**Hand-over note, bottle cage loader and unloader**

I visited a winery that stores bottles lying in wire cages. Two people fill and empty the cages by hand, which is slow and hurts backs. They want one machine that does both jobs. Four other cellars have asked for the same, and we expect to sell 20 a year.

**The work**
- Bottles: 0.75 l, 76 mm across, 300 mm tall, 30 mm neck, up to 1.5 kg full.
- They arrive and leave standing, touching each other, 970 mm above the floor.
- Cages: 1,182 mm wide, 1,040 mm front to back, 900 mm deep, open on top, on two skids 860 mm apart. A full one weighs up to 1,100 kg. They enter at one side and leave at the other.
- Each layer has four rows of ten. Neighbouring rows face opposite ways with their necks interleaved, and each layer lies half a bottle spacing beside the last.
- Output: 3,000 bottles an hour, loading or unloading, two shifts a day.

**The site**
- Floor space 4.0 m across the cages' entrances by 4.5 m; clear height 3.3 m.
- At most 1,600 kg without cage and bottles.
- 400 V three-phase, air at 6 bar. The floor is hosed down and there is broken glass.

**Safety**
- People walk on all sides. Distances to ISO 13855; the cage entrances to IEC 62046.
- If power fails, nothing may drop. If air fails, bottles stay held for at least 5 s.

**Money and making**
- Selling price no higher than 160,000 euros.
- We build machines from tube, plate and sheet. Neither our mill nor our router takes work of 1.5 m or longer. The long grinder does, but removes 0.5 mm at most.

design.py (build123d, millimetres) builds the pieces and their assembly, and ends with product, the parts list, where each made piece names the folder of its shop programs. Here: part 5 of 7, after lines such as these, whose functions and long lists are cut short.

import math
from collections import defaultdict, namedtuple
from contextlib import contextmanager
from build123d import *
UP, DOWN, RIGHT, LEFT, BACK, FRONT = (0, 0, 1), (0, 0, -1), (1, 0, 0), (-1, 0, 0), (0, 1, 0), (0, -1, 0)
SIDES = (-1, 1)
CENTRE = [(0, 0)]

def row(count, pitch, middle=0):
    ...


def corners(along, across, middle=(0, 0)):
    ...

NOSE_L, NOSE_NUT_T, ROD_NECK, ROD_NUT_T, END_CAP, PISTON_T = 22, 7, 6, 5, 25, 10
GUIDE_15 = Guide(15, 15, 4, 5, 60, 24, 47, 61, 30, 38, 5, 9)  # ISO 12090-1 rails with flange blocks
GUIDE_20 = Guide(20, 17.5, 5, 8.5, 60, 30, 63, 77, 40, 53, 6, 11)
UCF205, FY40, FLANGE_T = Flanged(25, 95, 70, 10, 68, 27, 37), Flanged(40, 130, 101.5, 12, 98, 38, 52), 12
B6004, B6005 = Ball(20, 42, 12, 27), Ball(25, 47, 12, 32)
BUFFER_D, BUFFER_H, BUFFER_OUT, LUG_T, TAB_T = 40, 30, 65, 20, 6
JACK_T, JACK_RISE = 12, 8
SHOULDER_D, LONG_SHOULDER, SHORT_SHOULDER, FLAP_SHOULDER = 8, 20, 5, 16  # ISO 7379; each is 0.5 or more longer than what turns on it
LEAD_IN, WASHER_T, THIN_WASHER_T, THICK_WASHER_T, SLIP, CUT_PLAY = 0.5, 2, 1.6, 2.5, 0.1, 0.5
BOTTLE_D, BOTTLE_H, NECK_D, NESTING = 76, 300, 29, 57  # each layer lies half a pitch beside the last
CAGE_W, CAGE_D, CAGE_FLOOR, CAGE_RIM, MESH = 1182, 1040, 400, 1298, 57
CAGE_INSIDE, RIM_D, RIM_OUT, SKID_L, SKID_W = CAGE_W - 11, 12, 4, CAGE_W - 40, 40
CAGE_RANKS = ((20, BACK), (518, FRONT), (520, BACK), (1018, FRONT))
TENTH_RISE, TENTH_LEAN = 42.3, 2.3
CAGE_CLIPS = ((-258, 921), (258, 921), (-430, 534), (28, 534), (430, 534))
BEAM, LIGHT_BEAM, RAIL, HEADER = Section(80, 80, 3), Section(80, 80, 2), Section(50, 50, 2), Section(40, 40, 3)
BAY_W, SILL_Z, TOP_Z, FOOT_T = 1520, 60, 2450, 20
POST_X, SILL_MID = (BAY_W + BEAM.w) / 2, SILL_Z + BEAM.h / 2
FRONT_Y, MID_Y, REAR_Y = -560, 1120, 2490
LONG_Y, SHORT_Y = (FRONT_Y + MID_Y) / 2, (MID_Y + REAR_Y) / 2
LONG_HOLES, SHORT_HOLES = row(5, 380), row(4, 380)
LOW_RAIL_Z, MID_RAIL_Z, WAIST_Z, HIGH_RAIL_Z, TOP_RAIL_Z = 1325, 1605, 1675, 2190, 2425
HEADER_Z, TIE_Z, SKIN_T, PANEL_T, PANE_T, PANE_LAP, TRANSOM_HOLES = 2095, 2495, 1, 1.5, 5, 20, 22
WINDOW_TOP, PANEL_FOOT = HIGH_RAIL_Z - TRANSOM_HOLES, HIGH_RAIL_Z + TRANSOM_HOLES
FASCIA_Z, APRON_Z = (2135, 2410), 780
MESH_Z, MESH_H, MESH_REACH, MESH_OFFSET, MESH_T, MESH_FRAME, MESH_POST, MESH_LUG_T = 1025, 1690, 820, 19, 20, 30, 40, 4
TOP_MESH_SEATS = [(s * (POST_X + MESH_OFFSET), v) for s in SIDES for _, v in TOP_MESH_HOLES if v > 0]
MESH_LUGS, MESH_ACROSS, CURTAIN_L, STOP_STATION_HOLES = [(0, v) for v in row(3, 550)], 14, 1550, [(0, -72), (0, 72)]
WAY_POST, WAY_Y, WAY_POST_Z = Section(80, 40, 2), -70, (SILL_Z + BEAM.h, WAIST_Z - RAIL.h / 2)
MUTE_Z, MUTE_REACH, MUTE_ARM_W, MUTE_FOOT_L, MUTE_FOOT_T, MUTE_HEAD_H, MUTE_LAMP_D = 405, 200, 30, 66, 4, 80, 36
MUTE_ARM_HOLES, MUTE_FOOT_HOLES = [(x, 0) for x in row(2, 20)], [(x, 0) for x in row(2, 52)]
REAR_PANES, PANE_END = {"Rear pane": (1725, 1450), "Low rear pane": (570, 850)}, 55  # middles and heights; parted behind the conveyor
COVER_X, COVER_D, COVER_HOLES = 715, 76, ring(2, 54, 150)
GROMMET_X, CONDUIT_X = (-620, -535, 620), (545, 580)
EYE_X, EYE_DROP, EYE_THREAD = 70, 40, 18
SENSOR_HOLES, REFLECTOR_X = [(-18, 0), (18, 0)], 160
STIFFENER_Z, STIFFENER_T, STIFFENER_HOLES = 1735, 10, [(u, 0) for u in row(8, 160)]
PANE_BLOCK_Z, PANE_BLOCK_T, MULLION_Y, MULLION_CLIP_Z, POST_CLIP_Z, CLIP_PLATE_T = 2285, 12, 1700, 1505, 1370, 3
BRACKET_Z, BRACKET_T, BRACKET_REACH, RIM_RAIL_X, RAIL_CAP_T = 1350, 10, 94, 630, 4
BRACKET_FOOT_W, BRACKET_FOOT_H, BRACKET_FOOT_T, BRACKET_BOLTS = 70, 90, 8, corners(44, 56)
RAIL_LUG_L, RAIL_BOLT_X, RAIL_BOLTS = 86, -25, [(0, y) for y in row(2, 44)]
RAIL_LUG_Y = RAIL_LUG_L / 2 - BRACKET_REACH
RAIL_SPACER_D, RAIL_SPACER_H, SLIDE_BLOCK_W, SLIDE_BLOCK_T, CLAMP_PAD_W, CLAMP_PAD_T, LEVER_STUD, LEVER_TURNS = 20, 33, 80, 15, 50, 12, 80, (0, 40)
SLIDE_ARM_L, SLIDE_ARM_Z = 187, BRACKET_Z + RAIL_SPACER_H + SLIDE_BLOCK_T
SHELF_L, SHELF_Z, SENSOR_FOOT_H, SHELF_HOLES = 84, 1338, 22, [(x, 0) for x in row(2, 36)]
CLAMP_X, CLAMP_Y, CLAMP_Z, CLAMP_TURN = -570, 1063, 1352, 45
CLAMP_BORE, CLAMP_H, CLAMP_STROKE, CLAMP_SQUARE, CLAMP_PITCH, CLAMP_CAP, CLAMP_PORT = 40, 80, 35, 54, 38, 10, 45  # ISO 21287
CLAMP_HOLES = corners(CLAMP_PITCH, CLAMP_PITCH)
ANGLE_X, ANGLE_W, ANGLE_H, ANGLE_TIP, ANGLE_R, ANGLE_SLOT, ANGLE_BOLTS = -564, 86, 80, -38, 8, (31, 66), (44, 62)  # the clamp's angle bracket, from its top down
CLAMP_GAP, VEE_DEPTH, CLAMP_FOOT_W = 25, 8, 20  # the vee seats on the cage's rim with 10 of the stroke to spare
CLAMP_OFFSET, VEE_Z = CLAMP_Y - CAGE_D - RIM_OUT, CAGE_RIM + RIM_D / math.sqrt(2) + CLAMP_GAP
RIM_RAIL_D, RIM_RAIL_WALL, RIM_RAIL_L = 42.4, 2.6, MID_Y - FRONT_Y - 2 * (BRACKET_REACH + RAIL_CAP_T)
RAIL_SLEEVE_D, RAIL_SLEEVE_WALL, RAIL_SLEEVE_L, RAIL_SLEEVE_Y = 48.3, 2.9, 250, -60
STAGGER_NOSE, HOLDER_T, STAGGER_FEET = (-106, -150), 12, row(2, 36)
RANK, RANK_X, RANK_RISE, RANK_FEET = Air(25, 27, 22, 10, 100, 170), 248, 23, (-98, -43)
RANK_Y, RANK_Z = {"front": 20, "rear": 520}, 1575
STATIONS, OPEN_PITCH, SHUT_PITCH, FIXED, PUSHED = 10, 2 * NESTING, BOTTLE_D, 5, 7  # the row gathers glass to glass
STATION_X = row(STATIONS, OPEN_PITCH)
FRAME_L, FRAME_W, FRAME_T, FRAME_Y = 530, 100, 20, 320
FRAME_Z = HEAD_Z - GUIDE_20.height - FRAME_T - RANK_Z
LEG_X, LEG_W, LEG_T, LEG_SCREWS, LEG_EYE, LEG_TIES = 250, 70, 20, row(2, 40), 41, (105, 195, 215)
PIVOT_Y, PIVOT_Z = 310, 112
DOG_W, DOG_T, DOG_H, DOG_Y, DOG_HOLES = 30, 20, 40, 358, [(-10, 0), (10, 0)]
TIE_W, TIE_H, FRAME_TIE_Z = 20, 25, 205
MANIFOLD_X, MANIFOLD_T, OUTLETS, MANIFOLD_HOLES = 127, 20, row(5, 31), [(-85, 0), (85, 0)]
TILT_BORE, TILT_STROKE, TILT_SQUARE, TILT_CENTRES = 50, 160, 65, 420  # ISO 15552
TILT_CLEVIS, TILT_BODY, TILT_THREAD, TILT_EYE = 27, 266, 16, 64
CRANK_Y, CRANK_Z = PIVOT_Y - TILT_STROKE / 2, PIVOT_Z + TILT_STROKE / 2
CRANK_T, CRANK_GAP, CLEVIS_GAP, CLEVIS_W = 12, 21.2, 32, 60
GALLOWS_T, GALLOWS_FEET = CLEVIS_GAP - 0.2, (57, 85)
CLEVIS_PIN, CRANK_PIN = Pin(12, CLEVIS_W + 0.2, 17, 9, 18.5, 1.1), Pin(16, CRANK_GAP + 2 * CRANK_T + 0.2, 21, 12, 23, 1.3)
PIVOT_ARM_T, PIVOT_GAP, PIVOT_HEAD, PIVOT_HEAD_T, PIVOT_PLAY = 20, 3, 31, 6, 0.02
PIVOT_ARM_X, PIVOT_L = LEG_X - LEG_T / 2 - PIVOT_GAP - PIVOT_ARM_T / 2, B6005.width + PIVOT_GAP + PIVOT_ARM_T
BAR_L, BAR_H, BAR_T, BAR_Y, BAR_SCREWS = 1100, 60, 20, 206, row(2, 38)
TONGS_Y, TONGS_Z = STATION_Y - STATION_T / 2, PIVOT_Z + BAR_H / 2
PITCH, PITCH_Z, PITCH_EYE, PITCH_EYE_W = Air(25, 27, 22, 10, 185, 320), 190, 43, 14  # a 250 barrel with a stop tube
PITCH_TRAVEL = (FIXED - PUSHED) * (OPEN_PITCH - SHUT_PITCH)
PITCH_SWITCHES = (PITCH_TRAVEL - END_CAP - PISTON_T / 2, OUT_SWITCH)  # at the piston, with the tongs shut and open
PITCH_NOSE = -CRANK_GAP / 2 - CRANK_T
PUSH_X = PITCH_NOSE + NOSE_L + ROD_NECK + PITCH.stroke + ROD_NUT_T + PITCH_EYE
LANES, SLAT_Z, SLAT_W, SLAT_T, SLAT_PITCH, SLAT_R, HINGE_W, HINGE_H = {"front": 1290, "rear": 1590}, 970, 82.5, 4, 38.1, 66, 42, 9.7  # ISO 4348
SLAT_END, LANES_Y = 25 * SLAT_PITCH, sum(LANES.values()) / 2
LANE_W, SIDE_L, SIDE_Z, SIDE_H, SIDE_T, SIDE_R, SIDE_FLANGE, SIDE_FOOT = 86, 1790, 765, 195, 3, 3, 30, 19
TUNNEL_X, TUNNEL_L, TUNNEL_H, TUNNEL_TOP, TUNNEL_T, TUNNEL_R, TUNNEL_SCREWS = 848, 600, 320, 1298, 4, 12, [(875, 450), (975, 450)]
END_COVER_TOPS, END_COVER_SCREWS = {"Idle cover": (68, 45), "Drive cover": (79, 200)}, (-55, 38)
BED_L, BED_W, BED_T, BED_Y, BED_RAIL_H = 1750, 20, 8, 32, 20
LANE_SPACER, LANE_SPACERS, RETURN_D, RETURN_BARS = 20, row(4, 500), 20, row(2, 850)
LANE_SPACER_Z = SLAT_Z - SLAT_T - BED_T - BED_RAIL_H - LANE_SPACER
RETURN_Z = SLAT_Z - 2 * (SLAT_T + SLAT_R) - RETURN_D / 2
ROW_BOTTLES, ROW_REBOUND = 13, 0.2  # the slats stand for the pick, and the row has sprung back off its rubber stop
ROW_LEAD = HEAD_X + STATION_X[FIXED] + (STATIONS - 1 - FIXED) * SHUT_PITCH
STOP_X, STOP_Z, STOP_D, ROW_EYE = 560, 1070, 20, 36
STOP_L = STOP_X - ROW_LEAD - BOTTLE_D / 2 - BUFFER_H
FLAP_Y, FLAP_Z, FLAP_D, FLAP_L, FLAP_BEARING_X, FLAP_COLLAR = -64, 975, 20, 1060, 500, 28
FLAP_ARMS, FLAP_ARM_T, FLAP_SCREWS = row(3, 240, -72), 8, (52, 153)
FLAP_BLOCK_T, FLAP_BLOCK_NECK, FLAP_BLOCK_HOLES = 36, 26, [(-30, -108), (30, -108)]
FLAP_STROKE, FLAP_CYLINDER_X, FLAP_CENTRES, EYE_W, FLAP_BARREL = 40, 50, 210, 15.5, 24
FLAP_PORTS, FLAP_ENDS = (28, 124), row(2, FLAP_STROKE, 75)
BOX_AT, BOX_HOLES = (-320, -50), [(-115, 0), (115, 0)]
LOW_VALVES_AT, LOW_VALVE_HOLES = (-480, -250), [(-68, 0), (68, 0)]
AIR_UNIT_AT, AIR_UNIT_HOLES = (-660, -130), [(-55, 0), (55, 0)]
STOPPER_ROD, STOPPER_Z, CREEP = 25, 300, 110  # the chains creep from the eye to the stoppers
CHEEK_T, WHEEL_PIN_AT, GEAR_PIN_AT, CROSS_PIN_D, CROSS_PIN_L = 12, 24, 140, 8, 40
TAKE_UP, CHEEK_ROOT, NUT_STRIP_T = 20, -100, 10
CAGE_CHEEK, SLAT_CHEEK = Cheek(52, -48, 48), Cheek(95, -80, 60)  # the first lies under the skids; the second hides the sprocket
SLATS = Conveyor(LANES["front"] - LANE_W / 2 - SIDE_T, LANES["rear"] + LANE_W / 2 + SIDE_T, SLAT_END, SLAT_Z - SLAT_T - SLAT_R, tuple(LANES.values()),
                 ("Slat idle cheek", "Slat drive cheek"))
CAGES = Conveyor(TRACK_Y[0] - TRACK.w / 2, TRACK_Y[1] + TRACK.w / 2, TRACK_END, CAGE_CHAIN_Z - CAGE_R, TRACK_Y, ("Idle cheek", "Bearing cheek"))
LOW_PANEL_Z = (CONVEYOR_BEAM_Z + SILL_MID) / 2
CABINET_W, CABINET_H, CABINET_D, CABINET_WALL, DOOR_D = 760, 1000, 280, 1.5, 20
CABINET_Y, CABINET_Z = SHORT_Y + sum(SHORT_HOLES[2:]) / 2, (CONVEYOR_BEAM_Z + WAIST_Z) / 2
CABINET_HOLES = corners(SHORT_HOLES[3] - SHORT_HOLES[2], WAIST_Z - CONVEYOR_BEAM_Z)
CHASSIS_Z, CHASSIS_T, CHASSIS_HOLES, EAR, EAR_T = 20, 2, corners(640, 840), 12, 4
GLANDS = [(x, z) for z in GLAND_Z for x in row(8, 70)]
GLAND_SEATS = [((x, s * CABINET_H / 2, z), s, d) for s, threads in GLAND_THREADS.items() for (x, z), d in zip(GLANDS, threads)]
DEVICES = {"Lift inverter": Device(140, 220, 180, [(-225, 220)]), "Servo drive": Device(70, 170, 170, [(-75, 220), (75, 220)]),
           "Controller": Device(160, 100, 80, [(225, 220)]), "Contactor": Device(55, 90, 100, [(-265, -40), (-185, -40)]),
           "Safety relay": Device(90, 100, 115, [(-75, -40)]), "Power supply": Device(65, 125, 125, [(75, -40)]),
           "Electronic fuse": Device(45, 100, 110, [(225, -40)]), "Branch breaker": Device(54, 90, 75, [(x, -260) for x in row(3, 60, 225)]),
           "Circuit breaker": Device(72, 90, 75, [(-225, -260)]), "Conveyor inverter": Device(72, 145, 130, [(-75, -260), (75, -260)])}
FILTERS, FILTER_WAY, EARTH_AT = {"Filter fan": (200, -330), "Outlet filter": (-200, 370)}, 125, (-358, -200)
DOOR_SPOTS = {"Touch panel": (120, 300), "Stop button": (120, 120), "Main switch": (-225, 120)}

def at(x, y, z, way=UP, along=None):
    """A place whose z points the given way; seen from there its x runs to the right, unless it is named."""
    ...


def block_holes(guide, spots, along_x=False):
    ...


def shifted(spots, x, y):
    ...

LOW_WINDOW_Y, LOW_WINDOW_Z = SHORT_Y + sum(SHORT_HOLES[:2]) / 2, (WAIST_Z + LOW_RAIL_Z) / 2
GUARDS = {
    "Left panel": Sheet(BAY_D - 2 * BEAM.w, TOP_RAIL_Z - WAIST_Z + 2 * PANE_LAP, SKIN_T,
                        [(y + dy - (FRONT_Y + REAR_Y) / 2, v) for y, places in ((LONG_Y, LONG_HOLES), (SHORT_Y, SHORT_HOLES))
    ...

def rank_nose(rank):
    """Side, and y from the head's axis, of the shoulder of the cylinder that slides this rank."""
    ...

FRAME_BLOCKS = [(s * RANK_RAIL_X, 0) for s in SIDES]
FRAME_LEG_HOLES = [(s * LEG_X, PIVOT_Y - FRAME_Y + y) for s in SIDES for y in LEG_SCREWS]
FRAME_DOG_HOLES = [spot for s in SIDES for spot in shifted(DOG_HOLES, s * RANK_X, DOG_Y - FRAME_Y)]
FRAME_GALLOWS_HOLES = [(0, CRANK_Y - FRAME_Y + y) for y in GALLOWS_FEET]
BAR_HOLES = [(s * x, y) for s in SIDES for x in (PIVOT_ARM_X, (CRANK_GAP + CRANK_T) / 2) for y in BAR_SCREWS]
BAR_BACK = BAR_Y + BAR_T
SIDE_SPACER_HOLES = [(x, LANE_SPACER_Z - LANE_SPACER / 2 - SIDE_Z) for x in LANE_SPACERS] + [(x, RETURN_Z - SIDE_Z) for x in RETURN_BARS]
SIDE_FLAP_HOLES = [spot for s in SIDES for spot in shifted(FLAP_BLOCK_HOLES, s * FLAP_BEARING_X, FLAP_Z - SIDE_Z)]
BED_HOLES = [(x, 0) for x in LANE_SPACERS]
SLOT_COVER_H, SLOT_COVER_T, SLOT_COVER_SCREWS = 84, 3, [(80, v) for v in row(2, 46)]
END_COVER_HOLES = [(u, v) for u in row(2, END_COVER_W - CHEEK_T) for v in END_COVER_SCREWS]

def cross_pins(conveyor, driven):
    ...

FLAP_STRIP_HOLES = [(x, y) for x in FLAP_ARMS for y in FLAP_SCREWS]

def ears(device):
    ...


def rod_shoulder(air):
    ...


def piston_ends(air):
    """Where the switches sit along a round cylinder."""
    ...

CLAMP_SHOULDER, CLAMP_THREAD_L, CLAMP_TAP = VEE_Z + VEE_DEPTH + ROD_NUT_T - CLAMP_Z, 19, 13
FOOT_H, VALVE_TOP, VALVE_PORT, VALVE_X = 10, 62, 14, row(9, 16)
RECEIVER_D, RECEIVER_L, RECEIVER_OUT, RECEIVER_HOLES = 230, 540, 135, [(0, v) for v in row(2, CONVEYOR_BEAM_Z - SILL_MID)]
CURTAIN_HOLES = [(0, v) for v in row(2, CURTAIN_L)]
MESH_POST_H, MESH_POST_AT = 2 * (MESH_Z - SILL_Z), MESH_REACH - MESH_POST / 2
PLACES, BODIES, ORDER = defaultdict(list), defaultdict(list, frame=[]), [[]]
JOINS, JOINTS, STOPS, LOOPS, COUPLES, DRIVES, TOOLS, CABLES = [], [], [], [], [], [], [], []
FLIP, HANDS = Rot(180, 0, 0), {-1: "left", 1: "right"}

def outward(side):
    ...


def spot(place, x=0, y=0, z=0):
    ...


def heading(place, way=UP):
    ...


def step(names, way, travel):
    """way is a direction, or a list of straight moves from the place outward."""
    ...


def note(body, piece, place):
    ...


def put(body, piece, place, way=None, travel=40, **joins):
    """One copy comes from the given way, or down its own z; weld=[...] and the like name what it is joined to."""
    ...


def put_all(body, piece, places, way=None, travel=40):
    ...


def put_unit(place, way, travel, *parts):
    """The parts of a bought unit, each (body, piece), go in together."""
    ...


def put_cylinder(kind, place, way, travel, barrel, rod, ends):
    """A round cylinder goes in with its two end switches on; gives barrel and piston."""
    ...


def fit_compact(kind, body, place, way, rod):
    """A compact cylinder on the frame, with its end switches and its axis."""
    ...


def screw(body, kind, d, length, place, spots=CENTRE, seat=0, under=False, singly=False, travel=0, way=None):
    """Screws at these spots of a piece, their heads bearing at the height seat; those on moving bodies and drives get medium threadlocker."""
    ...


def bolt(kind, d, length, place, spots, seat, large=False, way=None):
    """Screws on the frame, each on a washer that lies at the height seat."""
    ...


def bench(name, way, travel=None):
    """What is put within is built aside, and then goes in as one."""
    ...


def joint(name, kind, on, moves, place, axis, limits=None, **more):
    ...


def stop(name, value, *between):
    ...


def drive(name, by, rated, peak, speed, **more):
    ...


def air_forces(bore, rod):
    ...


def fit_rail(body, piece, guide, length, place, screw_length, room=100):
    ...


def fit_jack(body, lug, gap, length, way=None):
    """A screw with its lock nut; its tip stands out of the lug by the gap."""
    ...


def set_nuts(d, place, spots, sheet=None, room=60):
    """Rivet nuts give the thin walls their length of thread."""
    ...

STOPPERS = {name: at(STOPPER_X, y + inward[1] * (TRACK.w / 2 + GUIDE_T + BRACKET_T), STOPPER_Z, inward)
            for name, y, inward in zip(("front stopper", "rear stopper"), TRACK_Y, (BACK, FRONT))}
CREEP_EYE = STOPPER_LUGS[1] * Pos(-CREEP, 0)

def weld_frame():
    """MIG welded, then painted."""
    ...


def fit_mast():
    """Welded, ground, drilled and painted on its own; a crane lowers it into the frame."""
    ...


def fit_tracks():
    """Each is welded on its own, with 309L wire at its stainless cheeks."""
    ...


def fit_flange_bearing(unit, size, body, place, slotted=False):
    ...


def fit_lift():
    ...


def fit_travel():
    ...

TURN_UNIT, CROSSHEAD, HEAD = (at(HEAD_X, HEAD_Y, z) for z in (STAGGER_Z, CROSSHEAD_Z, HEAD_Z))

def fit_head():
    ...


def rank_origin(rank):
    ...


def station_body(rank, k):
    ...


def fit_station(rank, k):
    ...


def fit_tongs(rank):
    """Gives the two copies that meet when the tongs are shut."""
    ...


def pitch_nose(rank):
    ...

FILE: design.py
def fit_bar(rank):
    origin, body, pushed = rank_origin(rank), f"{rank} bar", station_body(rank, PUSHED)
    bar, nose = origin * at(0, BAR_BACK, PIVOT_Z, FRONT), pitch_nose(rank)
    put(body, "Gripper bar", bar)
    fit_rail(body, "Station rail", GUIDE_15, BAR_L, bar * Pos(0, 0, BAR_T), 20)
    put_all(body, "Pivot arm", [origin * at(s * PIVOT_ARM_X - PIVOT_ARM_T / 2, PIVOT_Y, PIVOT_Z, RIGHT) for s in SIDES], BACK)
    screw(body, "Sunk screw", 6, 35, bar, [hole for hole in BAR_HOLES if abs(hole[0]) == PIVOT_ARM_X], BAR_T)
    for k in range(STATIONS):
        fit_station(rank, k)
    stop(f"{rank} pitch", PITCH_TRAVEL, *fit_tongs(rank))
    put(body, "Left crank", origin * at(PITCH_NOSE, BAR_BACK, PIVOT_Z, RIGHT), BACK, 90)
    put(body, "Right crank", origin * at(CRANK_GAP / 2, BAR_BACK, PIVOT_Z, RIGHT), BACK)
    screw(body, "Sunk screw", 6, 35, bar, [hole for hole in BAR_HOLES if abs(hole[0]) < PIVOT_ARM_X], BAR_T)
    cylinder = put_cylinder("Pitch", nose, LEFT, 250, body, pushed, PITCH_SWITCHES)
    put(body, "Nose nut M22", nose * Pos(0, 0, CRANK_T), travel=230)
    put(pushed, "Rod nut M10", nose * Pos(0, 0, rod_shoulder(PITCH)), travel=25)
    put(pushed, "Pitch rod end", origin * at(PUSH_X, TONGS_Y, PITCH_Z, LEFT, UP), RIGHT)
    put(pushed, "Washer M10", origin * Pos(PUSH_X, TONGS_Y, PITCH_Z - PITCH_EYE_W / 2 - WASHER_T), FRONT)
    screw(pushed, "Hex bolt", 10, 30, origin * Pos(PUSH_X, TONGS_Y, PITCH_Z + PITCH_EYE_W / 2))
    stop(f"{rank} pitch", 0, *cylinder)
    drive(f"{rank} pitch", cylinder, *air_forces(PITCH.bore, PITCH.rod), 100)

def fit_pin(body, piece, pin, place):
    name = put(body, piece, place, LEFT, pin.grip + 10)
    put(body, f"{piece} clip", place * Pos(0, 0, pin.grip), FRONT, 15, snap=[name])


def rank_cylinder_place(rank):
    side, y = rank_nose(rank)
    return HEAD * at(side * RANK_X, y, RANK_RISE - GUIDE_20.height, BACK if side > 0 else FRONT, UP)


def manifold_place(rank, s):
    return rank_origin(rank) * at(s * MANIFOLD_X, PIVOT_Y - TIE_W / 2, FRAME_TIE_Z, FRONT)


def fit_rank(rank):
    origin, body, bar = rank_origin(rank), f"{rank} frame", f"{rank} bar"
    beam, clevis, eye = origin * Pos(0, FRAME_Y, FRAME_Z), origin * Pos(0, CRANK_Y, CRANK_Z + TILT_CENTRES), origin * Pos(0, CRANK_Y, CRANK_Z)
    legs = [origin * at(s * (LEG_X + LEG_T / 2), PIVOT_Y, PIVOT_Z, outward(-s), UP) for s in SIDES]
    nose, seat = rank_cylinder_place(rank), LEG_T - B6005.width
    joint(f"{rank} rank", "slide", "head", body, beam, heading(nose, DOWN), (0, RANK.stroke))
    joint(f"{rank} tilt", "hinge", body, bar, origin * Pos(0, PIVOT_Y, PIVOT_Z), RIGHT, (0, 90))
    joint(f"{rank} tilt barrel", "hinge", body, f"{rank} tilt barrel", clevis, RIGHT)
    joint(f"{rank} tilt rod", "slide", f"{rank} tilt barrel", f"{rank} tilt rod", clevis * Pos(0, 0, -TILT_BODY), DOWN, (0, TILT_STROKE))
    LOOPS.append({"between": [f"{rank} tilt rod", bar], "at": spot(eye), "axis": list(RIGHT)})

    put_all(body, "Rank block", [beam * at(x, y, FRAME_T + GUIDE_20.height, DOWN, BACK) for x, y in FRAME_BLOCKS], heading(nose), 180)
    with bench(f"{rank} rank", DOWN, 160):
        put(body, "Frame beam", beam)
        put(body, "Tilt gallows", clevis * at(-GALLOWS_T / 2, 0, 0, RIGHT), UP)
        screw(body, "Cap screw", 8, 35, beam, FRAME_GALLOWS_HOLES, under=True)
        put_all(body, "Rank dog", [beam * Pos(s * RANK_X, DOG_Y - FRAME_Y, FRAME_T) for s in SIDES])
        screw(body, "Cap screw", 5, 30, beam, FRAME_DOG_HOLES, under=True)
        posts = put_all(body, "Frame leg", legs, DOWN)
        screw(body, "Sunk screw", 8, 35, beam, FRAME_LEG_HOLES, FRAME_T)
        put(body, "Frame tie", origin * Pos(0, PIVOT_Y, FRAME_TIE_Z), FRONT, 60)
        races = []
        for s, leg, post in zip(SIDES, legs, posts):
            screw(body, "Sunk screw", 8, 35, leg, [(FRAME_TIE_Z - PIVOT_Z, 0)], under=True)
            races.append(put_unit(leg * Pos(0, 0, seat), heading(leg), 20, (bar, "Pivot inner ring"), (body, "Pivot outer ring")))
            JOINS.append([races[-1][1], post, "press"])
            manifold = manifold_place(rank, s)
            put(body, "Manifold", manifold)
            screw(body, "Cap screw", 5, 30, manifold, MANIFOLD_HOLES, MANIFOLD_T)
            put_all(body, "Push in fitting", [manifold * at(x, TIE_H / 2, MANIFOLD_T / 2, BACK) for x in OUTLETS], travel=10)
        with bench(f"{rank} tilt cylinder", FRONT, 60):
            cylinder = put_unit(clevis, UP, 40, (f"{rank} tilt barrel", "Tilt cylinder"), (f"{rank} tilt rod", "Tilt piston"))
            for z in (-85, -235):
                put(f"{rank} tilt barrel", "Slot switch", clevis * Pos(-10, 3 - TILT_SQUARE / 2, z), FRONT, clamp=cylinder[:1])
            put(f"{rank} tilt rod", "Rod nut M16", eye * Pos(0, 0, TILT_EYE), DOWN)
            put(f"{rank} tilt rod", "Tilt rod end", eye, DOWN)
        fit_pin(f"{rank} tilt barrel", "Clevis pin", CLEVIS_PIN, clevis * at(-CLEVIS_W / 2, 0, 0, RIGHT))
        with bench(bar, DOWN, 130):
            fit_bar(rank)
        for s, leg, (inner, _) in zip(SIDES, legs, races):
            put(bar, "Pivot ring", leg * Pos(0, 0, LEG_T), BACK, 60)
            put(bar, "Tilt pivot", leg * Pos(0, 0, seat), outward(s), 50, press=[inner])
            screw(bar, "Set screw", 8, 10, origin * at(s * PIVOT_ARM_X, PIVOT_Y + (B6005.bore - PIVOT_PLAY) / 2 + 10, PIVOT_Z, BACK))
        fit_pin(bar, "Crank pin", CRANK_PIN, eye * at(PITCH_NOSE, 0, 0, RIGHT))
    screw(body, "Hex bolt", 6, 30, beam, block_holes(GUIDE_20, FRAME_BLOCKS), under=True, way=[(0, 0, -100), (0, 150, 0)])
    put("head", "Nose nut M22", nose * Pos(0, 0, HOLDER_T))
    put(body, "Rod nut M10", nose * Pos(0, 0, rod_shoulder(RANK)), UP)
    side = rank_nose(rank)[0]
    slider = put_cylinder("Rank", nose, [(0, -155 * side, 0), (0, 0, -7), (60 * side, 0, 0), (0, 0, -100)], None, "head", body, piston_ends(RANK))
    for end in (0, RANK.stroke):
        stop(f"{rank} rank", end, *slider)
    drive(f"{rank} rank", slider, *air_forces(RANK.bore, RANK.rod), 200)
    drive(f"{rank} tilt", cylinder, *(round(force * TILT_STROKE / 2000) for force in air_forces(TILT_BORE, 20)), 60)


def conveyor_face(conveyor, side):
    return conveyor.back if side > 0 else conveyor.front


def jack_place(conveyor, side):
    return at(-conveyor.end - CHEEK_ROOT - JACK_T, conveyor_face(conveyor, side) + side * (CHEEK_T + JACK_RISE), conveyor.z, RIGHT, UP if side < 0 else DOWN)


def weld_cheeks(conveyor, side, to):
    y = conveyor_face(conveyor, side) + side * CHEEK_T / 2
    idle = put("frame", conveyor.cheeks[0], at(-conveyor.end, y - CHEEK_T / 2, conveyor.z, BACK), LEFT, 80, weld=[to])
    put("frame", "Jack lug", jack_place(conveyor, side), (0, side, 0), 20, weld=[idle])
    put("frame", conveyor.cheeks[1], at(conveyor.end, y + CHEEK_T / 2, conveyor.z, FRONT), RIGHT, 80, weld=[to])


def gearmotor_place(conveyor):
    """The cage conveyor's motor lies flat, so that the cage passes over it."""
    return at(conveyor.end, conveyor.back + CHEEK_T, conveyor.z, BACK, UP if conveyor is CAGES else LEFT)


def fit_conveyor_drive(kind, conveyor, rated, speed):
    wheels, bodies = [], [f"{kind.lower()} idler", f"{kind.lower()} drive"]
    level = tuple(heading(gearmotor_place(conveyor), RIGHT))
    for s, body in zip(SIDES, bodies):
        shaft, driven = at(s * conveyor.end, conveyor.front, conveyor.z, BACK, level), s > 0
        pins = [shaft * at(0, -CROSS_PIN_L / 2, z, BACK) for z in cross_pins(conveyor, driven)]
        with bench(body, outward(s), 120):
            axle = put(body, f"{kind} drive shaft" if driven else f"{kind} idle shaft", shaft)
            wheels.append([put(body, f"{kind} sprocket", at(s * conveyor.end, y, conveyor.z, hub, level), way, 260) for y, hub, way in zip(conveyor.strands, (BACK, FRONT), (FRONT, BACK))])
            for pin in pins[:2]:
                put(body, "Spring pin", pin, travel=45, press=[axle])
        fit_flange_bearing(UCF205, 25, body, at(s * conveyor.end, conveyor.front - CHEEK_T, conveyor.z, FRONT), not driven)
        if driven:
            motor = put_unit(gearmotor_place(conveyor), BACK, 155, ("frame", f"{kind} gearmotor"), (body, f"{kind} gearmotor output"))
            screw("frame", "Hex bolt", 10, 25, gearmotor_place(conveyor), corners(UCF205.holes, UCF205.holes), FLANGE_T, singly=True)
            put(body, "Spring pin", pins[2], travel=45, press=[axle])
        else:
            fit_flange_bearing(UCF205, 25, body, at(s * conveyor.end, conveyor.back + CHEEK_T, conveyor.z, BACK), True)
            for side in SIDES:
                fit_jack("frame", jack_place(conveyor, side), -CHEEK_ROOT - JACK_T - UCF205.square / 2, 80, [(85, 0, 0), (0, 0, 150), (-400, 0, 0)])
        joint(body, "hinge", "frame", body, shaft, BACK)
    for y, idle, driving in zip(conveyor.strands, *wheels):
        chain = note("frame", f"{kind} chain", at(0, y, conveyor.z, FRONT))
        ORDER[-1].append({"put": [chain], "in_place": "opened"})
        COUPLES.append({"follows": bodies[0], "drive": bodies[1], "between": [idle, driving], "belt": chain})
    drive(bodies[1], motor, rated, 2 * rated, speed)


def flap_foot(y):
    return at(FLAP_CYLINDER_X, y + FLAP_Y - FLAP_STROKE / 2, FLAP_Z + FLAP_STROKE / 2 - FLAP_CENTRES)


AIR_PANEL = at(0, SLATS.front - 11, SIDE_Z, FRONT)
BOX, LOW_VALVES, AIR_UNIT = (AIR_PANEL * Pos(*middle, TAB_T) for middle in (BOX_AT, LOW_VALVES_AT, AIR_UNIT_AT))
RECEIVER = at(-POST_X - BEAM.w / 2, SHORT_Y + SHORT_HOLES[1], LOW_PANEL_Z, LEFT)


def fit_lane(lane):
    y, flap = LANES[lane], f"{lane} flap"
    front, back = at(0, y - LANE_W / 2, SIDE_Z, FRONT), at(0, y + LANE_W / 2, SIDE_Z, BACK)
    foot, end, hinge = flap_foot(y), at(STOP_X, y, STOP_Z, RIGHT), at(0, y + FLAP_Y, FLAP_Z, RIGHT)
    face, cheek_x = y - LANE_W / 2 - SIDE_T, -FLAP_SHOULDER / 2
    feet = corners(2 * POST_X, LANE_W + 2 * SIDE_FOOT)
    set_nuts(6, at(0, y, SIDE_Z), feet)
    with bench(f"{lane} lane", [(0, 0, 20), (2000, 0, 0)]):
        wall = put("frame", "Conveyor front", front)
        put("frame", "Flap lug", foot * at(cheek_x - TAB_T, 0, 0, RIGHT), FRONT, weld=[wall])  # TIG
        if lane == "front":
            weld_cheeks(SLATS, -1, wall)
        set_nuts(6, front * Pos(0, 0, SIDE_T), SIDE_FLAP_HOLES, wall)
        put_all("frame", "Lane spacer", [at(x, y, LANE_SPACER_Z) for x in LANE_SPACERS], BACK)
        put_all("frame", "Return bar", [at(x, y - LANE_W / 2, RETURN_Z, BACK) for x in RETURN_BARS])
        screw("frame", "Button screw", 8, 20, front, SIDE_SPACER_HOLES, SIDE_T)
        with bench(f"{lane} fence", BACK, 70):
            wall = put("frame", "Conveyor back", back)
            put("frame", "Stop lug", end, FRONT, weld=[wall])
            if lane == "rear":
                weld_cheeks(SLATS, 1, wall)
        screw("frame", "Button screw", 8, 20, back, SIDE_SPACER_HOLES, SIDE_T)
        for s in SIDES:
            bed = at(0, y + s * BED_Y, SLAT_Z - SLAT_T - BED_T)
            put("frame", "Bed rail", bed * Pos(0, 0, -BED_RAIL_H))
            put("frame", "Wear strip", bed)
            screw("frame", "Sunk screw", 5, 40, bed, BED_HOLES, BED_T)
        put("frame", "Stop rod", end * FLIP)
        screw("frame", "Cap screw", 8, 20, end, seat=TAB_T)
        put("frame", "Photo eye", end * Pos(0, ROW_EYE), LEFT, 55)  # tells that a row has gathered
        put("frame", "Buffer", end * FLIP * Pos(0, 0, STOP_L))
    screw("frame", "Cap screw", 6, 16, at(0, y, SIDE_Z + SIDE_T), feet)

    blocks = [at(s * FLAP_BEARING_X, face, FLAP_Z, FRONT, UP) for s in SIDES]
    with bench(flap, FRONT, 40):
        shaft = put(flap, "Flap shaft", hinge)
        put(flap, "Flap crank", hinge * Pos(0, 0, FLAP_CYLINDER_X + cheek_x - TAB_T), travel=500, weld=[shaft])
        for x in FLAP_ARMS:
            put(flap, "Flap arm", at(x, face, FLAP_Z, FRONT), BACK, weld=[shaft])
        for s in SIDES:
            put(flap, "Flap collar", at(s * (FLAP_BEARING_X - FLAP_BLOCK_NECK / 2 - TAB_T - 0.3), y + FLAP_Y, FLAP_Z, outward(s)), travel=55, weld=[shaft])
        strip = at(0, face + PANE_T, FLAP_Z, FRONT)
        put(flap, "Flap strip", strip, BACK)
        screw(flap, "Sunk screw", 4, 12, strip, FLAP_STRIP_HOLES, under=True)
        for s, block in zip(SIDES, blocks):
            put("frame", "Flap bearing", block, outward(s), 50)
    put_all("frame", "Large washer M6", [front * Pos(u, v, SIDE_T + FLAP_BLOCK_T) for u, v in SIDE_FLAP_HOLES])
    screw("frame", "Cap screw", 6, 50, front, SIDE_FLAP_HOLES, SIDE_T + FLAP_BLOCK_T + THIN_WASHER_T)
    cylinder = put_cylinder("Flap", foot * Rot(0, 0, 180), FRONT, 40, f"{flap} barrel", f"{flap} rod", FLAP_ENDS)
    for body, z in (("frame", 0), (flap, FLAP_CENTRES)):
        put(body, "Flap shoulder screw", foot * at(cheek_x, 0, z, RIGHT), travel=30)
    joint(flap, "hinge", "frame", flap, hinge, RIGHT, (0, 90))
    joint(f"{flap} barrel", "hinge", "frame", f"{flap} barrel", foot, RIGHT)
    joint(f"{flap} rod", "slide", f"{flap} barrel", f"{flap} rod", foot * Pos(0, 0, 100), DOWN, (0, FLAP_STROKE))
    LOOPS.append({"between": [f"{flap} rod", flap], "at": spot(foot, z=FLAP_CENTRES), "axis": list(RIGHT)})
    drive(flap, cylinder, *(round(force * FLAP_STROKE / 2000, 1) for force in air_forces(20, 8)), 180)


def fit_guard(piece, place, way=None):
    sheet, glazed = GUARDS[piece], GUARDS[piece].t == PANE_T
    set_nuts(6, place, sheet.spots)
    put("frame", piece, place, way)
    if glazed:
        put_all("frame", "Large washer M6", [place * Pos(u, v, sheet.t) for u, v in sheet.spots])
    screw("frame", "Button screw", 6, 20 if glazed else 16, place, sheet.spots, sheet.t + glazed * THIN_WASHER_T)


def fit_conveyors():
    for s in SIDES:
        fit_guard("Low panel", at(s * BAY_W / 2, SHORT_Y, LOW_PANEL_Z, outward(-s)), [(-10 * s, 0, 0), (0, 0, 80), (0, 1400, 0)])
    fit_conveyor_drive("Cage", CAGES, 70, 210)  # 0.37 kW, 40:1
    for name, place in STOPPERS.items():
        fit_compact("Stopper", name, place, UP, STOPPER_ROD)
        bolt("Cap screw", 6, 90, place, CLAMP_HOLES, CLAMP_H)
    put("frame", "Photo eye", CREEP_EYE, BACK, 55)
    for lane in reversed(LANES):
        fit_lane(lane)
    put("frame", "Air panel", AIR_PANEL, DOWN, weld=["Conveyor front-2"])
    fit_conveyor_drive("Slat", SLATS, 40, 420)  # 0.37 kW, 20:1
    for s in SIDES:
        for side in SIDES:
            cover = at(s * SLAT_END, conveyor_face(SLATS, side) + side * CHEEK_T, SLATS.z, (0, side, 0), outward(s))
            put("frame", "Slot cover", cover, travel=30)
            screw("frame", "Button screw", 5, 12, cover, SLOT_COVER_SCREWS, SLOT_COVER_T)
    for s, piece in zip(SIDES, END_COVER_TOPS):
        end = at(s * (SLAT_END + SLAT_CHEEK.tip + PANEL_T), LANES_Y, SLATS.z, outward(-s))
        put("frame", piece, end, outward(s), 210)
        screw("frame", "Button screw", 5, 12, end, END_COVER_HOLES, under=True)
    ears = [(at(0, conveyor_face(SLATS, s), SIDE_Z, (0, s, 0)), [(s * x, v) for x, v in TUNNEL_SCREWS]) for s in SIDES]
    for (face, spots), wall in zip(ears, ("Conveyor front-2", "Conveyor back-1")):
        set_nuts(6, face, spots, wall)
    put("frame", "Bottle tunnel", at(-TUNNEL_X - TUNNEL_L / 2, LANES_Y, TUNNEL_TOP, DOWN, LEFT), LEFT, 220)
    for face, spots in ears:
        put_all("frame", "Large washer M6", [face * Pos(u, v, TUNNEL_T) for u, v in spots])
        screw("frame", "Button screw", 6, 20, face, spots, TUNNEL_T + THIN_WASHER_T)
    set_nuts(6, RECEIVER, RECEIVER_HOLES)
    put("frame", "Air receiver", RECEIVER)
    screw("frame", "Cap screw", 6, 20, RECEIVER, RECEIVER_HOLES, TAB_T)
    for piece, place, spots in (("Junction box", BOX, BOX_HOLES), ("Valve block", LOW_VALVES, LOW_VALVE_HOLES), ("Air unit", AIR_UNIT, AIR_UNIT_HOLES)):
        put("frame", piece, place)
        screw("frame", "Cap screw", 6, 16, place, spots, FOOT_H)


RIM_CLAMP = at(CLAMP_X, CLAMP_Y, CLAMP_Z) * Rot(0, 0, CLAMP_TURN)
RIM_SENSOR = at(BAY_W / 2 - BRACKET_FOOT_T - SHELF_L / 2, MID_Y - BRACKET_REACH + RAIL_LUG_L / 4, SHELF_Z + BRACKET_T)
HEADER_PLACE = at(0, FRONT_Y - 10, HEADER_Z)
HEADER_EYES = [HEADER_PLACE * at(s * EYE_X, HEADER.w / 2, -EYE_DROP, BACK) for s in SIDES]
GUARD_WINGS = [*[at(s * POST_X, FRONT_Y - BEAM.w / 2, MESH_Z, FRONT, outward(s)) for s in SIDES],
               *[at(s * (POST_X + BEAM.w / 2), y, MESH_Z, outward(s), aside) for s in SIDES for y, aside in ((WAY_Y, FRONT), (MID_Y + MESH_ACROSS, BACK))]]
CURTAINS = [at(*spot(wing, MESH_OFFSET, 0, MESH_REACH), tuple(heading(wing))) for wing in GUARD_WINGS]
STOP_STATION = GUARD_WINGS[1] * at(MESH_OFFSET + MESH_POST / 2, 0, MESH_POST_AT, RIGHT, DOWN)
REFLECTOR_WINGS, SENSOR_WINGS = GUARD_WINGS[2::2], GUARD_WINGS[3::2]
MUTE_LAMPS = [at(*spot(wing, MESH_OFFSET, 0, MESH_POST_AT)[:2], MESH_Z + MESH_POST_H / 2) for wing in SENSOR_WINGS]


def muting_arms(wing):
    """Both face the way: one reaches out behind the curtain's back, the other in along the mesh."""
    return [wing * at(MESH_OFFSET + x, heading(wing, BACK)[2] * (MUTE_Z - MESH_Z), MESH_POST_AT, LEFT, along)
            for x, along in ((MESH_POST / 2 + TAB_T, UP), (-MESH_POST / 2, DOWN))]


def bracket_place(side, y, z):
    """An arm serves both posts of its side: it reaches from its foot into the bay and toward the cage."""
    upright = (side < 0) == (y == MID_Y)
    return at(side * (BAY_W / 2 - BRACKET_FOOT_T), y, z + (0 if upright else BRACKET_T), UP if upright else DOWN, outward(-side))


def fit_bracket(s, end, y):
    """TIG welded. The left rail is the fixed side and is bolted; the right one hangs under a higher arm."""
    post, inward = at(s * BAY_W / 2, y, BRACKET_Z, outward(-s)), outward(-s)
    set_nuts(8, post, BRACKET_BOLTS)
    with bench(f"{HANDS[s]} {end} bracket", inward, 40):
        base, piece, z = ("Bracket foot", "Post bracket", BRACKET_Z) if s < 0 else ("Bracket cheek", "Slide arm", SLIDE_ARM_Z)
        foot = put("frame", base, at(s * (BAY_W - BRACKET_FOOT_T) / 2, y, BRACKET_Z, RIGHT if y == MID_Y else LEFT) * Pos(0, 0, -BRACKET_FOOT_T / 2))
        arm = put("frame", piece, bracket_place(s, y, z), inward, weld=[foot])
        if y == MID_Y and s < 0:
            put("frame", "Clamp arm", at(BRACKET_FOOT_T - BAY_W / 2, y + BRACKET_T, BRACKET_Z, FRONT), inward, weld=[foot, arm])
        elif y == MID_Y:
            put("frame", "Sensor shelf", RIM_SENSOR * Pos(0, 0, -BRACKET_T), inward, weld=[foot])
    screw("frame", "Cap screw", 8, 25, post, BRACKET_BOLTS, BRACKET_FOOT_T, way=[(-300 * s, 0, 0), (0, -2000, 0)])


def fit_rim_rail(s):
    fit_bracket(s, "front", FRONT_Y)
    fit_bracket(s, "rear", MID_Y)
    middle = at(s * RIM_RAIL_X, LONG_Y, BRACKET_Z - BRACKET_T / 2, BACK, RIGHT)
    with bench(f"{HANDS[s]} rim rail", DOWN, 100):
        rail = put("frame", "Rim rail", middle)
        put("frame", "Rail sleeve", middle * Pos(0, 0, RAIL_SLEEVE_Y - LONG_Y), FRONT, 700, weld=[rail])
        for end in (middle * FLIP, middle):
            cap = put("frame", "Rail cap", end * Pos(0, 0, RIM_RAIL_L / 2), weld=[rail])
            put("frame", "Rail lug", end * at(0, BRACKET_T / 2, RIM_RAIL_L / 2 + RAIL_CAP_T, FRONT), heading(end), weld=[cap])
    for y in (FRONT_Y - RAIL_LUG_Y, MID_Y + RAIL_LUG_Y):
        lug = at(s * RIM_RAIL_X + RAIL_BOLT_X, y, BRACKET_Z)
        if s < 0:
            bolt("Hex bolt", 8, 25, lug, RAIL_BOLTS, BRACKET_T, large=True)
        else:
            fit_levers(lug)


def fit_levers(lug):
    """Two levers draw lug, spacers, slide block, arm and pad together."""
    top = SLIDE_ARM_Z + BRACKET_T - BRACKET_Z
    put_all("frame", "Rail spacer", [lug * Pos(x, y) for x, y in RAIL_BOLTS], LEFT, 60)
    put("frame", "Slide block", lug * Pos(0, 0, RAIL_SPACER_H), LEFT, 90)
    put("frame", "Clamp pad", lug * Pos(0, 0, top))
    seats = [lug * Pos(x, y, top + CLAMP_PAD_T) for x, y in RAIL_BOLTS]
    put_all("frame", "Large washer M8", seats)
    for seat, turn in zip(seats, LEVER_TURNS):
        put("frame", "Clamp lever", seat * Pos(0, 0, WASHER_T) * Rot(0, 0, turn), travel=LEVER_STUD + 1)


def fit_rim_clamp():
    axis, web = at(CLAMP_X, CLAMP_Y, CLAMP_Z), at(ANGLE_X, MID_Y, CLAMP_Z, FRONT)
    put("frame", "Clamp bracket", at(ANGLE_X, CLAMP_Y, CLAMP_Z, DOWN, LEFT), FRONT)
    bolt("Cap screw", 8, 20, web, [(0, -drop) for drop in ANGLE_BOLTS], TAB_T)
    fit_compact("Clamp", "rim clamp", RIM_CLAMP, DOWN, 13.5)
    screw("frame", "Button screw", 6, 16, RIM_CLAMP, CLAMP_HOLES, -TAB_T, under=True, way=[(0, 0, -100), (0, -2000, 0)])
    put("rim clamp", "Rod nut M10", axis * at(0, 0, CLAMP_SHOULDER, DOWN))
    put("rim clamp", "Clamp foot", axis * at(-CLAMP_FOOT_W / 2, -CLAMP_OFFSET, CLAMP_SHOULDER - ROD_NUT_T - VEE_DEPTH, RIGHT), DOWN)
    put_unit(RIM_SENSOR, FRONT, 60, ("frame", "Rim sensor foot"), ("frame", "Rim sensor"))
    screw("frame", "Cap screw", 5, 20, RIM_SENSOR, SHELF_HOLES, -BRACKET_T, under=True)


def fit_fence():
    for s in SIDES:
        ends = [at(s * POST_X, FRONT_Y + BEAM.h / 2, MESH_Z, BACK), at(s * POST_X, WAY_Y - WAY_POST.h / 2, MESH_Z, FRONT)]
        for end in ends:
            set_nuts(6, end, MESH_LUGS)
        put("frame", "Way panel", ends[0], outward(s), 90)
        for end in ends:
            screw("frame", "Button screw", 6, 16, end, MESH_LUGS, MESH_LUG_T)
    for k, (wing, curtain) in enumerate(zip(GUARD_WINGS, CURTAINS), 1):
        set_nuts(6, wing, MESH_LUGS)
        with bench(f"guard wing {k}", heading(wing), MESH_REACH):
            put("frame", "Guard wing", wing)
            put("frame", "Levelling foot", at(*spot(wing, MESH_OFFSET, 0, MESH_POST_AT)[:2], 0), DOWN, 50)
        screw("frame", "Button screw", 6, 16, wing, MESH_LUGS, MESH_LUG_T)
        put("frame", "Light curtain", curtain)
        screw("frame", "Cap screw", 6, 25, curtain, CURTAIN_HOLES, FOOT_H)
    put_unit(STOP_STATION, RIGHT, 40, ("frame", "Stop station"), ("frame", "Stop knob"))
    screw("frame", "Cap screw", 6, 25, STOP_STATION, STOP_STATION_HOLES, FOOT_H)
    top = at(0, FRONT_Y - BEAM.w / 2 - MESH_REACH, MESH_Z, FRONT)
    put("frame", "Top mesh", top)
    screw("frame", "Button screw", 6, 16, top, TOP_MESH_SEATS, MESH_LUG_T)


def fit_muting():
    """Only the two ways of the cages are muted; nothing passes the front curtain."""
    for piece, wings in (("Muting reflector", REFLECTOR_WINGS), ("Muting sensor", SENSOR_WINGS)):
        for outer, inner in map(muting_arms, wings):
            for arm, face in ((outer, outer * FLIP), (inner, inner * Pos(0, 0, TAB_T))):
                foot = arm * Pos(MUTE_REACH, 0, TAB_T)
                put("frame", "Muting arm", arm, heading(face))
                screw("frame", "Button screw", 6, 16, face, MUTE_ARM_HOLES)
                put("frame", piece, foot)
                screw("frame", "Button screw", 4, 12, foot, MUTE_FOOT_HOLES, MUTE_FOOT_T, travel=60)
    put_all("frame", "Muting lamp", MUTE_LAMPS)


def fit_guards():
    for piece, x, seat, length in (("Cage sensor", 0, FOOT_H, 20), ("Reflector", REFLECTOR_X, TAB_T, 16)):
        place = HEADER_PLACE * at(x, 0, -HEADER.h / 2, DOWN)
        set_nuts(4, place, SENSOR_HOLES)
        put("frame", piece, place)
        screw("frame", "Button screw", 4, length, place, SENSOR_HOLES, seat)
    clips = [at(s * POST_X, MID_Y - BEAM.h / 2, POST_CLIP_Z, FRONT) for s in SIDES] + [at(POST_X + (BEAM.w - RAIL.w) / 2, MULLION_Y - RAIL.h / 2, MULLION_CLIP_Z, FRONT)]
    blocks = [at(s * BAY_W / 2, REAR_Y, PANE_BLOCK_Z, outward(-s), BACK) for s in SIDES]
    for piece, places, seat, length in (("Clip plate", clips, CLIP_PLATE_T, 16), ("Pane block", blocks, PANE_BLOCK_T, 25)):
        for place in places:
            set_nuts(6, place, CENTRE)
            put("frame", piece, place)
            screw("frame", "Button screw", 6, length, place, seat=seat)
    for eye in HEADER_EYES:
        set_nuts(6, eye, [(0, EYE_DROP)])
        put("frame", "Eye lug", eye * Pos(0, EYE_DROP, 0))
        screw("frame", "Button screw", 6, 20, eye, [(0, EYE_DROP)], TAB_T, travel=100)
        put("frame", "Photo eye", eye, FRONT, 55)
    for s in SIDES:
        cover = at(s * COVER_X, REAR_Y - BEAM.w / 2, TOP_Z + BEAM.h / 2, FRONT)
        set_nuts(5, cover, COVER_HOLES)
        put("frame", "Duct cover", cover)
        screw("frame", "Button screw", 5, 12, cover, COVER_HOLES, PANEL_T)
    for x in GROMMET_X + CONDUIT_X:
        put("frame", "Grommet", at(x, REAR_Y - BEAM.w / 2, TOP_Z + BEAM.h / 2, FRONT), press=["Rear beam-1"])
    skin = POST_X + BEAM.w / 2
    fit_guard("Side window", at(skin, SHORT_Y, (WINDOW_TOP + LOW_RAIL_Z) / 2, RIGHT), [(0, 0, 500), (100, 0, 0)])
    fit_guard("Low window", at(-skin, LOW_WINDOW_Y, LOW_WINDOW_Z, LEFT), [(0, 0, 550), (-100, 0, 0)])
    for piece, place in (("Left panel", at(-BAY_W / 2, (FRONT_Y + REAR_Y) / 2, (TOP_RAIL_Z + WAIST_Z) / 2, RIGHT)),
                         ("Fascia", at(0, FRONT_Y - BEAM.w / 2, sum(FASCIA_Z) / 2, FRONT)),
                         ("Right panel", at(skin, SHORT_Y, (TOP_RAIL_Z + PANEL_FOOT) / 2, RIGHT)),
                         ("Front window", at(skin, LONG_Y, (TOP_RAIL_Z + WAIST_Z) / 2, RIGHT)),
                         *[(pane, at(0, REAR_Y + BEAM.w / 2, z, BACK)) for pane, (z, _) in REAR_PANES.items()]):
        fit_guard(piece, place)
    stiffener = at(-BAY_W / 2, SHORT_Y, STIFFENER_Z, LEFT)
    put("frame", "Panel stiffener", stiffener, travel=100)
    screw("frame", "Button screw", 5, 12, stiffener, STIFFENER_HOLES, -SKIN_T, under=True)


CABINET = at(-POST_X - BEAM.w / 2, CABINET_Y, CABINET_Z, LEFT)
FRAME_EARTH = at(-BAY_W / 2, SHORT_Y + SHORT_HOLES[1], SILL_MID, RIGHT)

def fit_cabinet():
    set_nuts(6, CABINET, CABINET_HOLES)
    put("frame", "Cabinet", CABINET)
    screw("frame", "Cap screw", 6, 16, CABINET, CABINET_HOLES, CABINET_WALL)
    for seat, s, d in GLAND_SEATS:
        put("frame", f"Gland M{d}", CABINET * at(*seat, (0, s, 0)), travel=15)
    chassis = put("frame", "Chassis plate", CABINET * Pos(0, 0, CHASSIS_Z), travel=CABINET_D)
    screw("frame", "Button screw", 8, 16, CABINET, CHASSIS_HOLES, CHASSIS_Z + CHASSIS_T)
    for piece, device in DEVICES.items():
        spots = [hole for middle in device.spots for hole in shifted(ears(device), *middle)]
        set_nuts(5, CABINET * Pos(0, 0, CHASSIS_Z + CHASSIS_T), spots, chassis, CABINET_D)
        put_all("frame", piece, [CABINET * Pos(*middle, CHASSIS_Z + CHASSIS_T) for middle in device.spots], travel=CABINET_D)
        screw("frame", "Button screw", 5, 16, CABINET, spots, CHASSIS_Z + CHASSIS_T + EAR_T)
    set_nuts(6, FRAME_EARTH, CENTRE)
    screw("frame", "Hex bolt", 6, 12, FRAME_EARTH)
    with bench("door", LEFT, 40):
        door = put("frame", "Cabinet door", CABINET * Pos(0, 0, CABINET_D))
        for piece, middle in FILTERS.items():
            put("frame", piece, CABINET * Pos(*middle, CABINET_D + DOOR_D), travel=60, snap=[door])
        for piece, middle in DOOR_SPOTS.items():
            place = CABINET * Pos(*middle, CABINET_D + DOOR_D)
            put("frame", piece, place)
            put("frame", "Nose nut M22", place * FLIP * Pos(0, 0, CABINET_WALL))


def load_bottles():
    for lane, y in enumerate(LANES.values()):
        standing = [put("frame", "Bottle", at(ROW_LEAD - ROW_REBOUND - k * SHUT_PITCH, y, SLAT_Z), LEFT, 1900 - k * SHUT_PITCH) for k in range(ROW_BOTTLES)]
        JOINS.extend([name, f"Slat chain-{lane + 1}", "rests"] for name in standing)
    parts = [("Cage floor", at(0, CAGE_D / 2, CAGE_FLOOR)), ("Cage front", at(0, 0, CAGE_FLOOR)), ("Cage back", at(0, CAGE_D, CAGE_FLOOR, UP, LEFT)),
             ("Cage side", at(-CAGE_W / 2, CAGE_D / 2, CAGE_FLOOR, UP, FRONT)), ("Cage side", at(CAGE_W / 2, CAGE_D / 2, CAGE_FLOOR, UP, BACK)),
             ("Cage tag", at(0, 0.5, 800, FRONT)), *[("Cage clip", at(x, -7.5, z, FRONT)) for x, z in CAGE_CLIPS]]
    cage = [note("frame", piece, place) for piece, place in parts]
    step(cage, UP, 15)
    JOINS.extend([name, cage[0 if k < 4 else 1], "weld"] for k, name in enumerate(cage[1:]))  # resistance welded, as bought
    JOINS.extend([cage[0], f"Cage chain-{k}", "rests"] for k in (1, 2))
    low = CAGE_FLOOR + BOTTLE_D / 2
    high = low + math.sqrt(BOTTLE_D ** 2 - (OPEN_PITCH / 2) ** 2)
    end = CAGE_INSIDE / 2 - BOTTLE_D / 2 + OPEN_PITCH / 4  # the tenth of a nested layer lies on the last bottle and the neck opposite, and leans on the wall

    def lay_rank(places, y, z, neck, lean=0):
        return put_all("frame", "Bottle", [at(x - neck[1] * OPEN_PITCH / 4, y, z, neck) * Rot(-lean, 0, 0) for x in places],
                       [(0, 0, 100), (0, 40 * neck[1], 0), (0, 0, 850), (-30, 0, 0), (0, -1800, 0)])

    first = [lay_rank(STATION_X, y, low, neck) for y, neck in CAGE_RANKS]
    JOINS.extend([name, cage[0], "rests"] for names in first for name in names)
    for (y, neck), under, opposite in zip(CAGE_RANKS, first, (first[1], first[0], first[3], first[2])):
        nested = lay_rank(row(STATIONS - 1, OPEN_PITCH), y, high, neck)
        JOINS.extend([name, other, "rests"] for k, name in enumerate(nested) for other in under[k:k + 2])
        tenth, = lay_rank([neck[1] * end], y, low + TENTH_RISE, neck, TENTH_LEAN)
        JOINS.extend([tenth, other, "rests"] for other in ((under[-1], opposite[-1]) if neck == BACK else (under[0], opposite[0])))
    for rank in RANK_Y:
        step([note(station_body(rank, k), "Bottle", rank_origin(rank) * at(x, 0, 0, BACK)) for k, x in enumerate(STATION_X)], DOWN, 40)


def fit_all():
    weld_frame()
    fit_mast()
    fit_tracks()
    fit_lift()
    fit_conveyors()
    fit_travel()
    fit_head()
    for rank in RANK_Y:
        fit_rank(rank)
    for s in SIDES:
        fit_rim_rail(s)
    fit_rim_clamp()
    fit_guards()
    fit_cabinet()
    fit_fence()
    fit_muting()
    load_bottles()
    lay_cables()


# ======== Cables and tubes
BLUE, EARTH, BLACK, SHEATH, SERVO, WHITE = "#1673d6 plastic", "#9fc020 plastic", "black rubber", "#9a9a9c plastic", "orange plastic", "#dfe6ee plastic"
BUNDLE = [Vector(*way) * 5.5 for way in ((1, 1, 1), (-1, -1, 1), (1, -1, -1), (-1, 1, -1), (3, 0, 3))]
LOOSE, TUBE_D, LEAD_D, WIRE_Z = 400, 6, 4, 235
ARCHES = (((120, 210, 305), (180, 110, 240), (105, 115, 170)), ((150, 210, 325), (215, 110, 245), (185, 125, 180)),  # the tubes' ways, from the middle out
          ((205, 215, 330), (285, 130, 240)), ((225, 245, 335), (345, 170, 270)), ((270, 255, 283), (375, 210, 272), (465, 165, 220)))
Corner = namedtuple("Corner", "body point bend")


def on(body, place, *points, bend=None):
    return [Corner(body, Vector(spot(place, *point)), bend) for point in points]


def fixed(*points):
    return on("frame", Pos(), *points)


def knot(body, point, along):
    return [body, [round(v, 2) for v in point], [round(v, 3) for v in along]]


def lay(d, finish, way, bend=None):
    """A cable along the corners of its way; bend is how far before a corner it begins to turn."""
    through, last = [], len(way) - 2
    for k, (near, far) in enumerate(zip(way, way[1:])):
        run = far.point - near.point
        along, room = run.normalized(), run.length / 2 if 0 < k < last else run.length
        after, before = (min(corner.bend or bend or 4 * d, room) for corner in (near, far))
        ends = [(near.body, near.point + along * (after if k else 0)), (far.body, far.point - along * (before if k < last else 0))]
        if (ends[1][1] - ends[0][1]).length < d:
            ends = ends[1:] if k == last else ends[:1]
        through += [knot(body, point, along) for body, point in ends]
    CABLES.append({"d": d, "finish": finish, "through": through})


def bow(d, finish, way, first, last):
    """A tube that bows freely through these points; first and last are the ways of its ends."""
    ways = [Vector(first), *[(far.point - near.point).normalized() for near, far in zip(way, way[2:])], Vector(last)]
    CABLES.append({"d": d, "finish": finish, "through": [knot(corner.body, corner.point, along) for corner, along in zip(way, ways)]})


def wrap(body, part=slice(None), pitch=24, radius=0.8, d=None, finish=WHITE):
    """Winds a spiral wrap, or a conduit's rib, round the last cable where it rides on this body."""
    cable = CABLES[-1]
    first, *_, last = [k for k, (owner, *_) in enumerate(cable["through"]) if owner == body][part]
    knots = [(Vector(point), Vector(along)) for _, point, along in cable["through"][first:last + 1]]
    quarter_turns = knots[:1]
    for (start, out), (end, onward) in zip(knots, knots[1:]):
        third = (end - start).length / 3
        span = Edge.make_bezier(start, start + out * third, end - onward * third, end)
        steps = max(1, round(4 * span.length / pitch))
        quarter_turns += [(span @ (k / steps), span % (k / steps)) for k in range(1, steps + 1)]
    side, spiral = Vector(1, 2, 3), []
    for point, along in quarter_turns:
        side = along.cross(side).normalized()
        spiral.append(knot(body, point + side * radius, (along * pitch + along.cross(side) * math.tau * radius).normalized()))
    cable["through"][first:last] = [knot(body, point, along) for point, along in quarter_turns[:-2:4]]
    CABLES.append({"d": d or cable["d"], "finish": finish, "through": spiral})


def terminal(piece, k=0):
    """From the plane of the cabinet's wiring to a device's terminals."""
    if piece in DOOR_SPOTS:
        (x, y), z = DOOR_SPOTS[piece], CABINET_D + DOOR_D - 35
    else:
        (x, y), z = shifted(DEVICES[piece].spots, 0, -DEVICES[piece].h / 4)[k], CHASSIS_Z + CHASSIS_T + DEVICES[piece].d
    return on("frame", CABINET, (x, y, WIRE_Z), (x, y, z))


def leave_cabinet(piece, k, gland, level):
    """From a device through a gland, straight up or down to this height."""
    (x, z), s = GLANDS[gland], 1 if level > CABINET_Z else -1
    return terminal(piece, k)[::-1] + on("frame", CABINET, (x, s * 420, WIRE_Z), (x, s * 420, z), (x, level - CABINET_Z, z))


def across(way, x):
    """The way goes on along x."""
    return way + fixed((x, way[-1].point.Y, way[-1].point.Z))


def run(way, *legs):
    """The way goes on along one axis at a time; a leg is the axis and the place on it."""
    for axis, to in legs:
        body, point, _ = way[-1]
        way = way + on(body, Pos(), [to if name == axis else v for name, v in zip("xyz", point)])
    return way


def wire_cabinet():
    lay(13, BLACK, across(leave_cabinet("Main switch", 0, 0, 7), -1400))
    drives = [(piece, k) for piece in ("Lift inverter", "Servo drive", "Conveyor inverter") for k in range(len(DEVICES[piece].spots))]
    contactors, branches = [("Contactor", k) for k in range(2)], [("Branch breaker", k) for k in range(3)]
    for d, source, loads in ((8, ("Main switch",), [("Circuit breaker",)]), (8, ("Circuit breaker",), [contactors[0], branches[2]]), (8, contactors[0], contactors[1:]),
                             (8, contactors[1], drives[:1] + branches[:2]), (8, branches[0], drives[1:3]), (8, branches[1], drives[3:]), (8, branches[2], [("Power supply",)]),
                             (5, ("Power supply",), [("Electronic fuse",)]), (5, ("Electronic fuse",), [("Controller",), ("Safety relay",)]),
                             (5, ("Safety relay",), contactors + drives + [("Stop button",), ("Controller",)]), (5, ("Controller",), drives + [("Touch panel",)])):
        for load in loads:
            lay(d, BLACK if d > 5 else SHEATH, terminal(*source)[::-1] + terminal(*load))
    lay(LEAD_D, SHEATH, terminal("Electronic fuse")[::-1] + on("frame", CABINET, *[(*FILTERS["Filter fan"], z) for z in (WIRE_Z, CABINET_D + DOOR_D - 50)]))
    for stud in (CHASSIS_Z, CABINET_D + 2):
        lay(5, EARTH, terminal("Circuit breaker")[::-1] + on("frame", CABINET, (*EARTH_AT, WIRE_Z), (*EARTH_AT, stud)))
    lay(5, EARTH, leave_cabinet("Circuit breaker", 0, 1, 30) + on("frame", FRAME_EARTH, (0, 30 - SILL_MID, 30), (0, 0, 30), (0, 0, 4)))
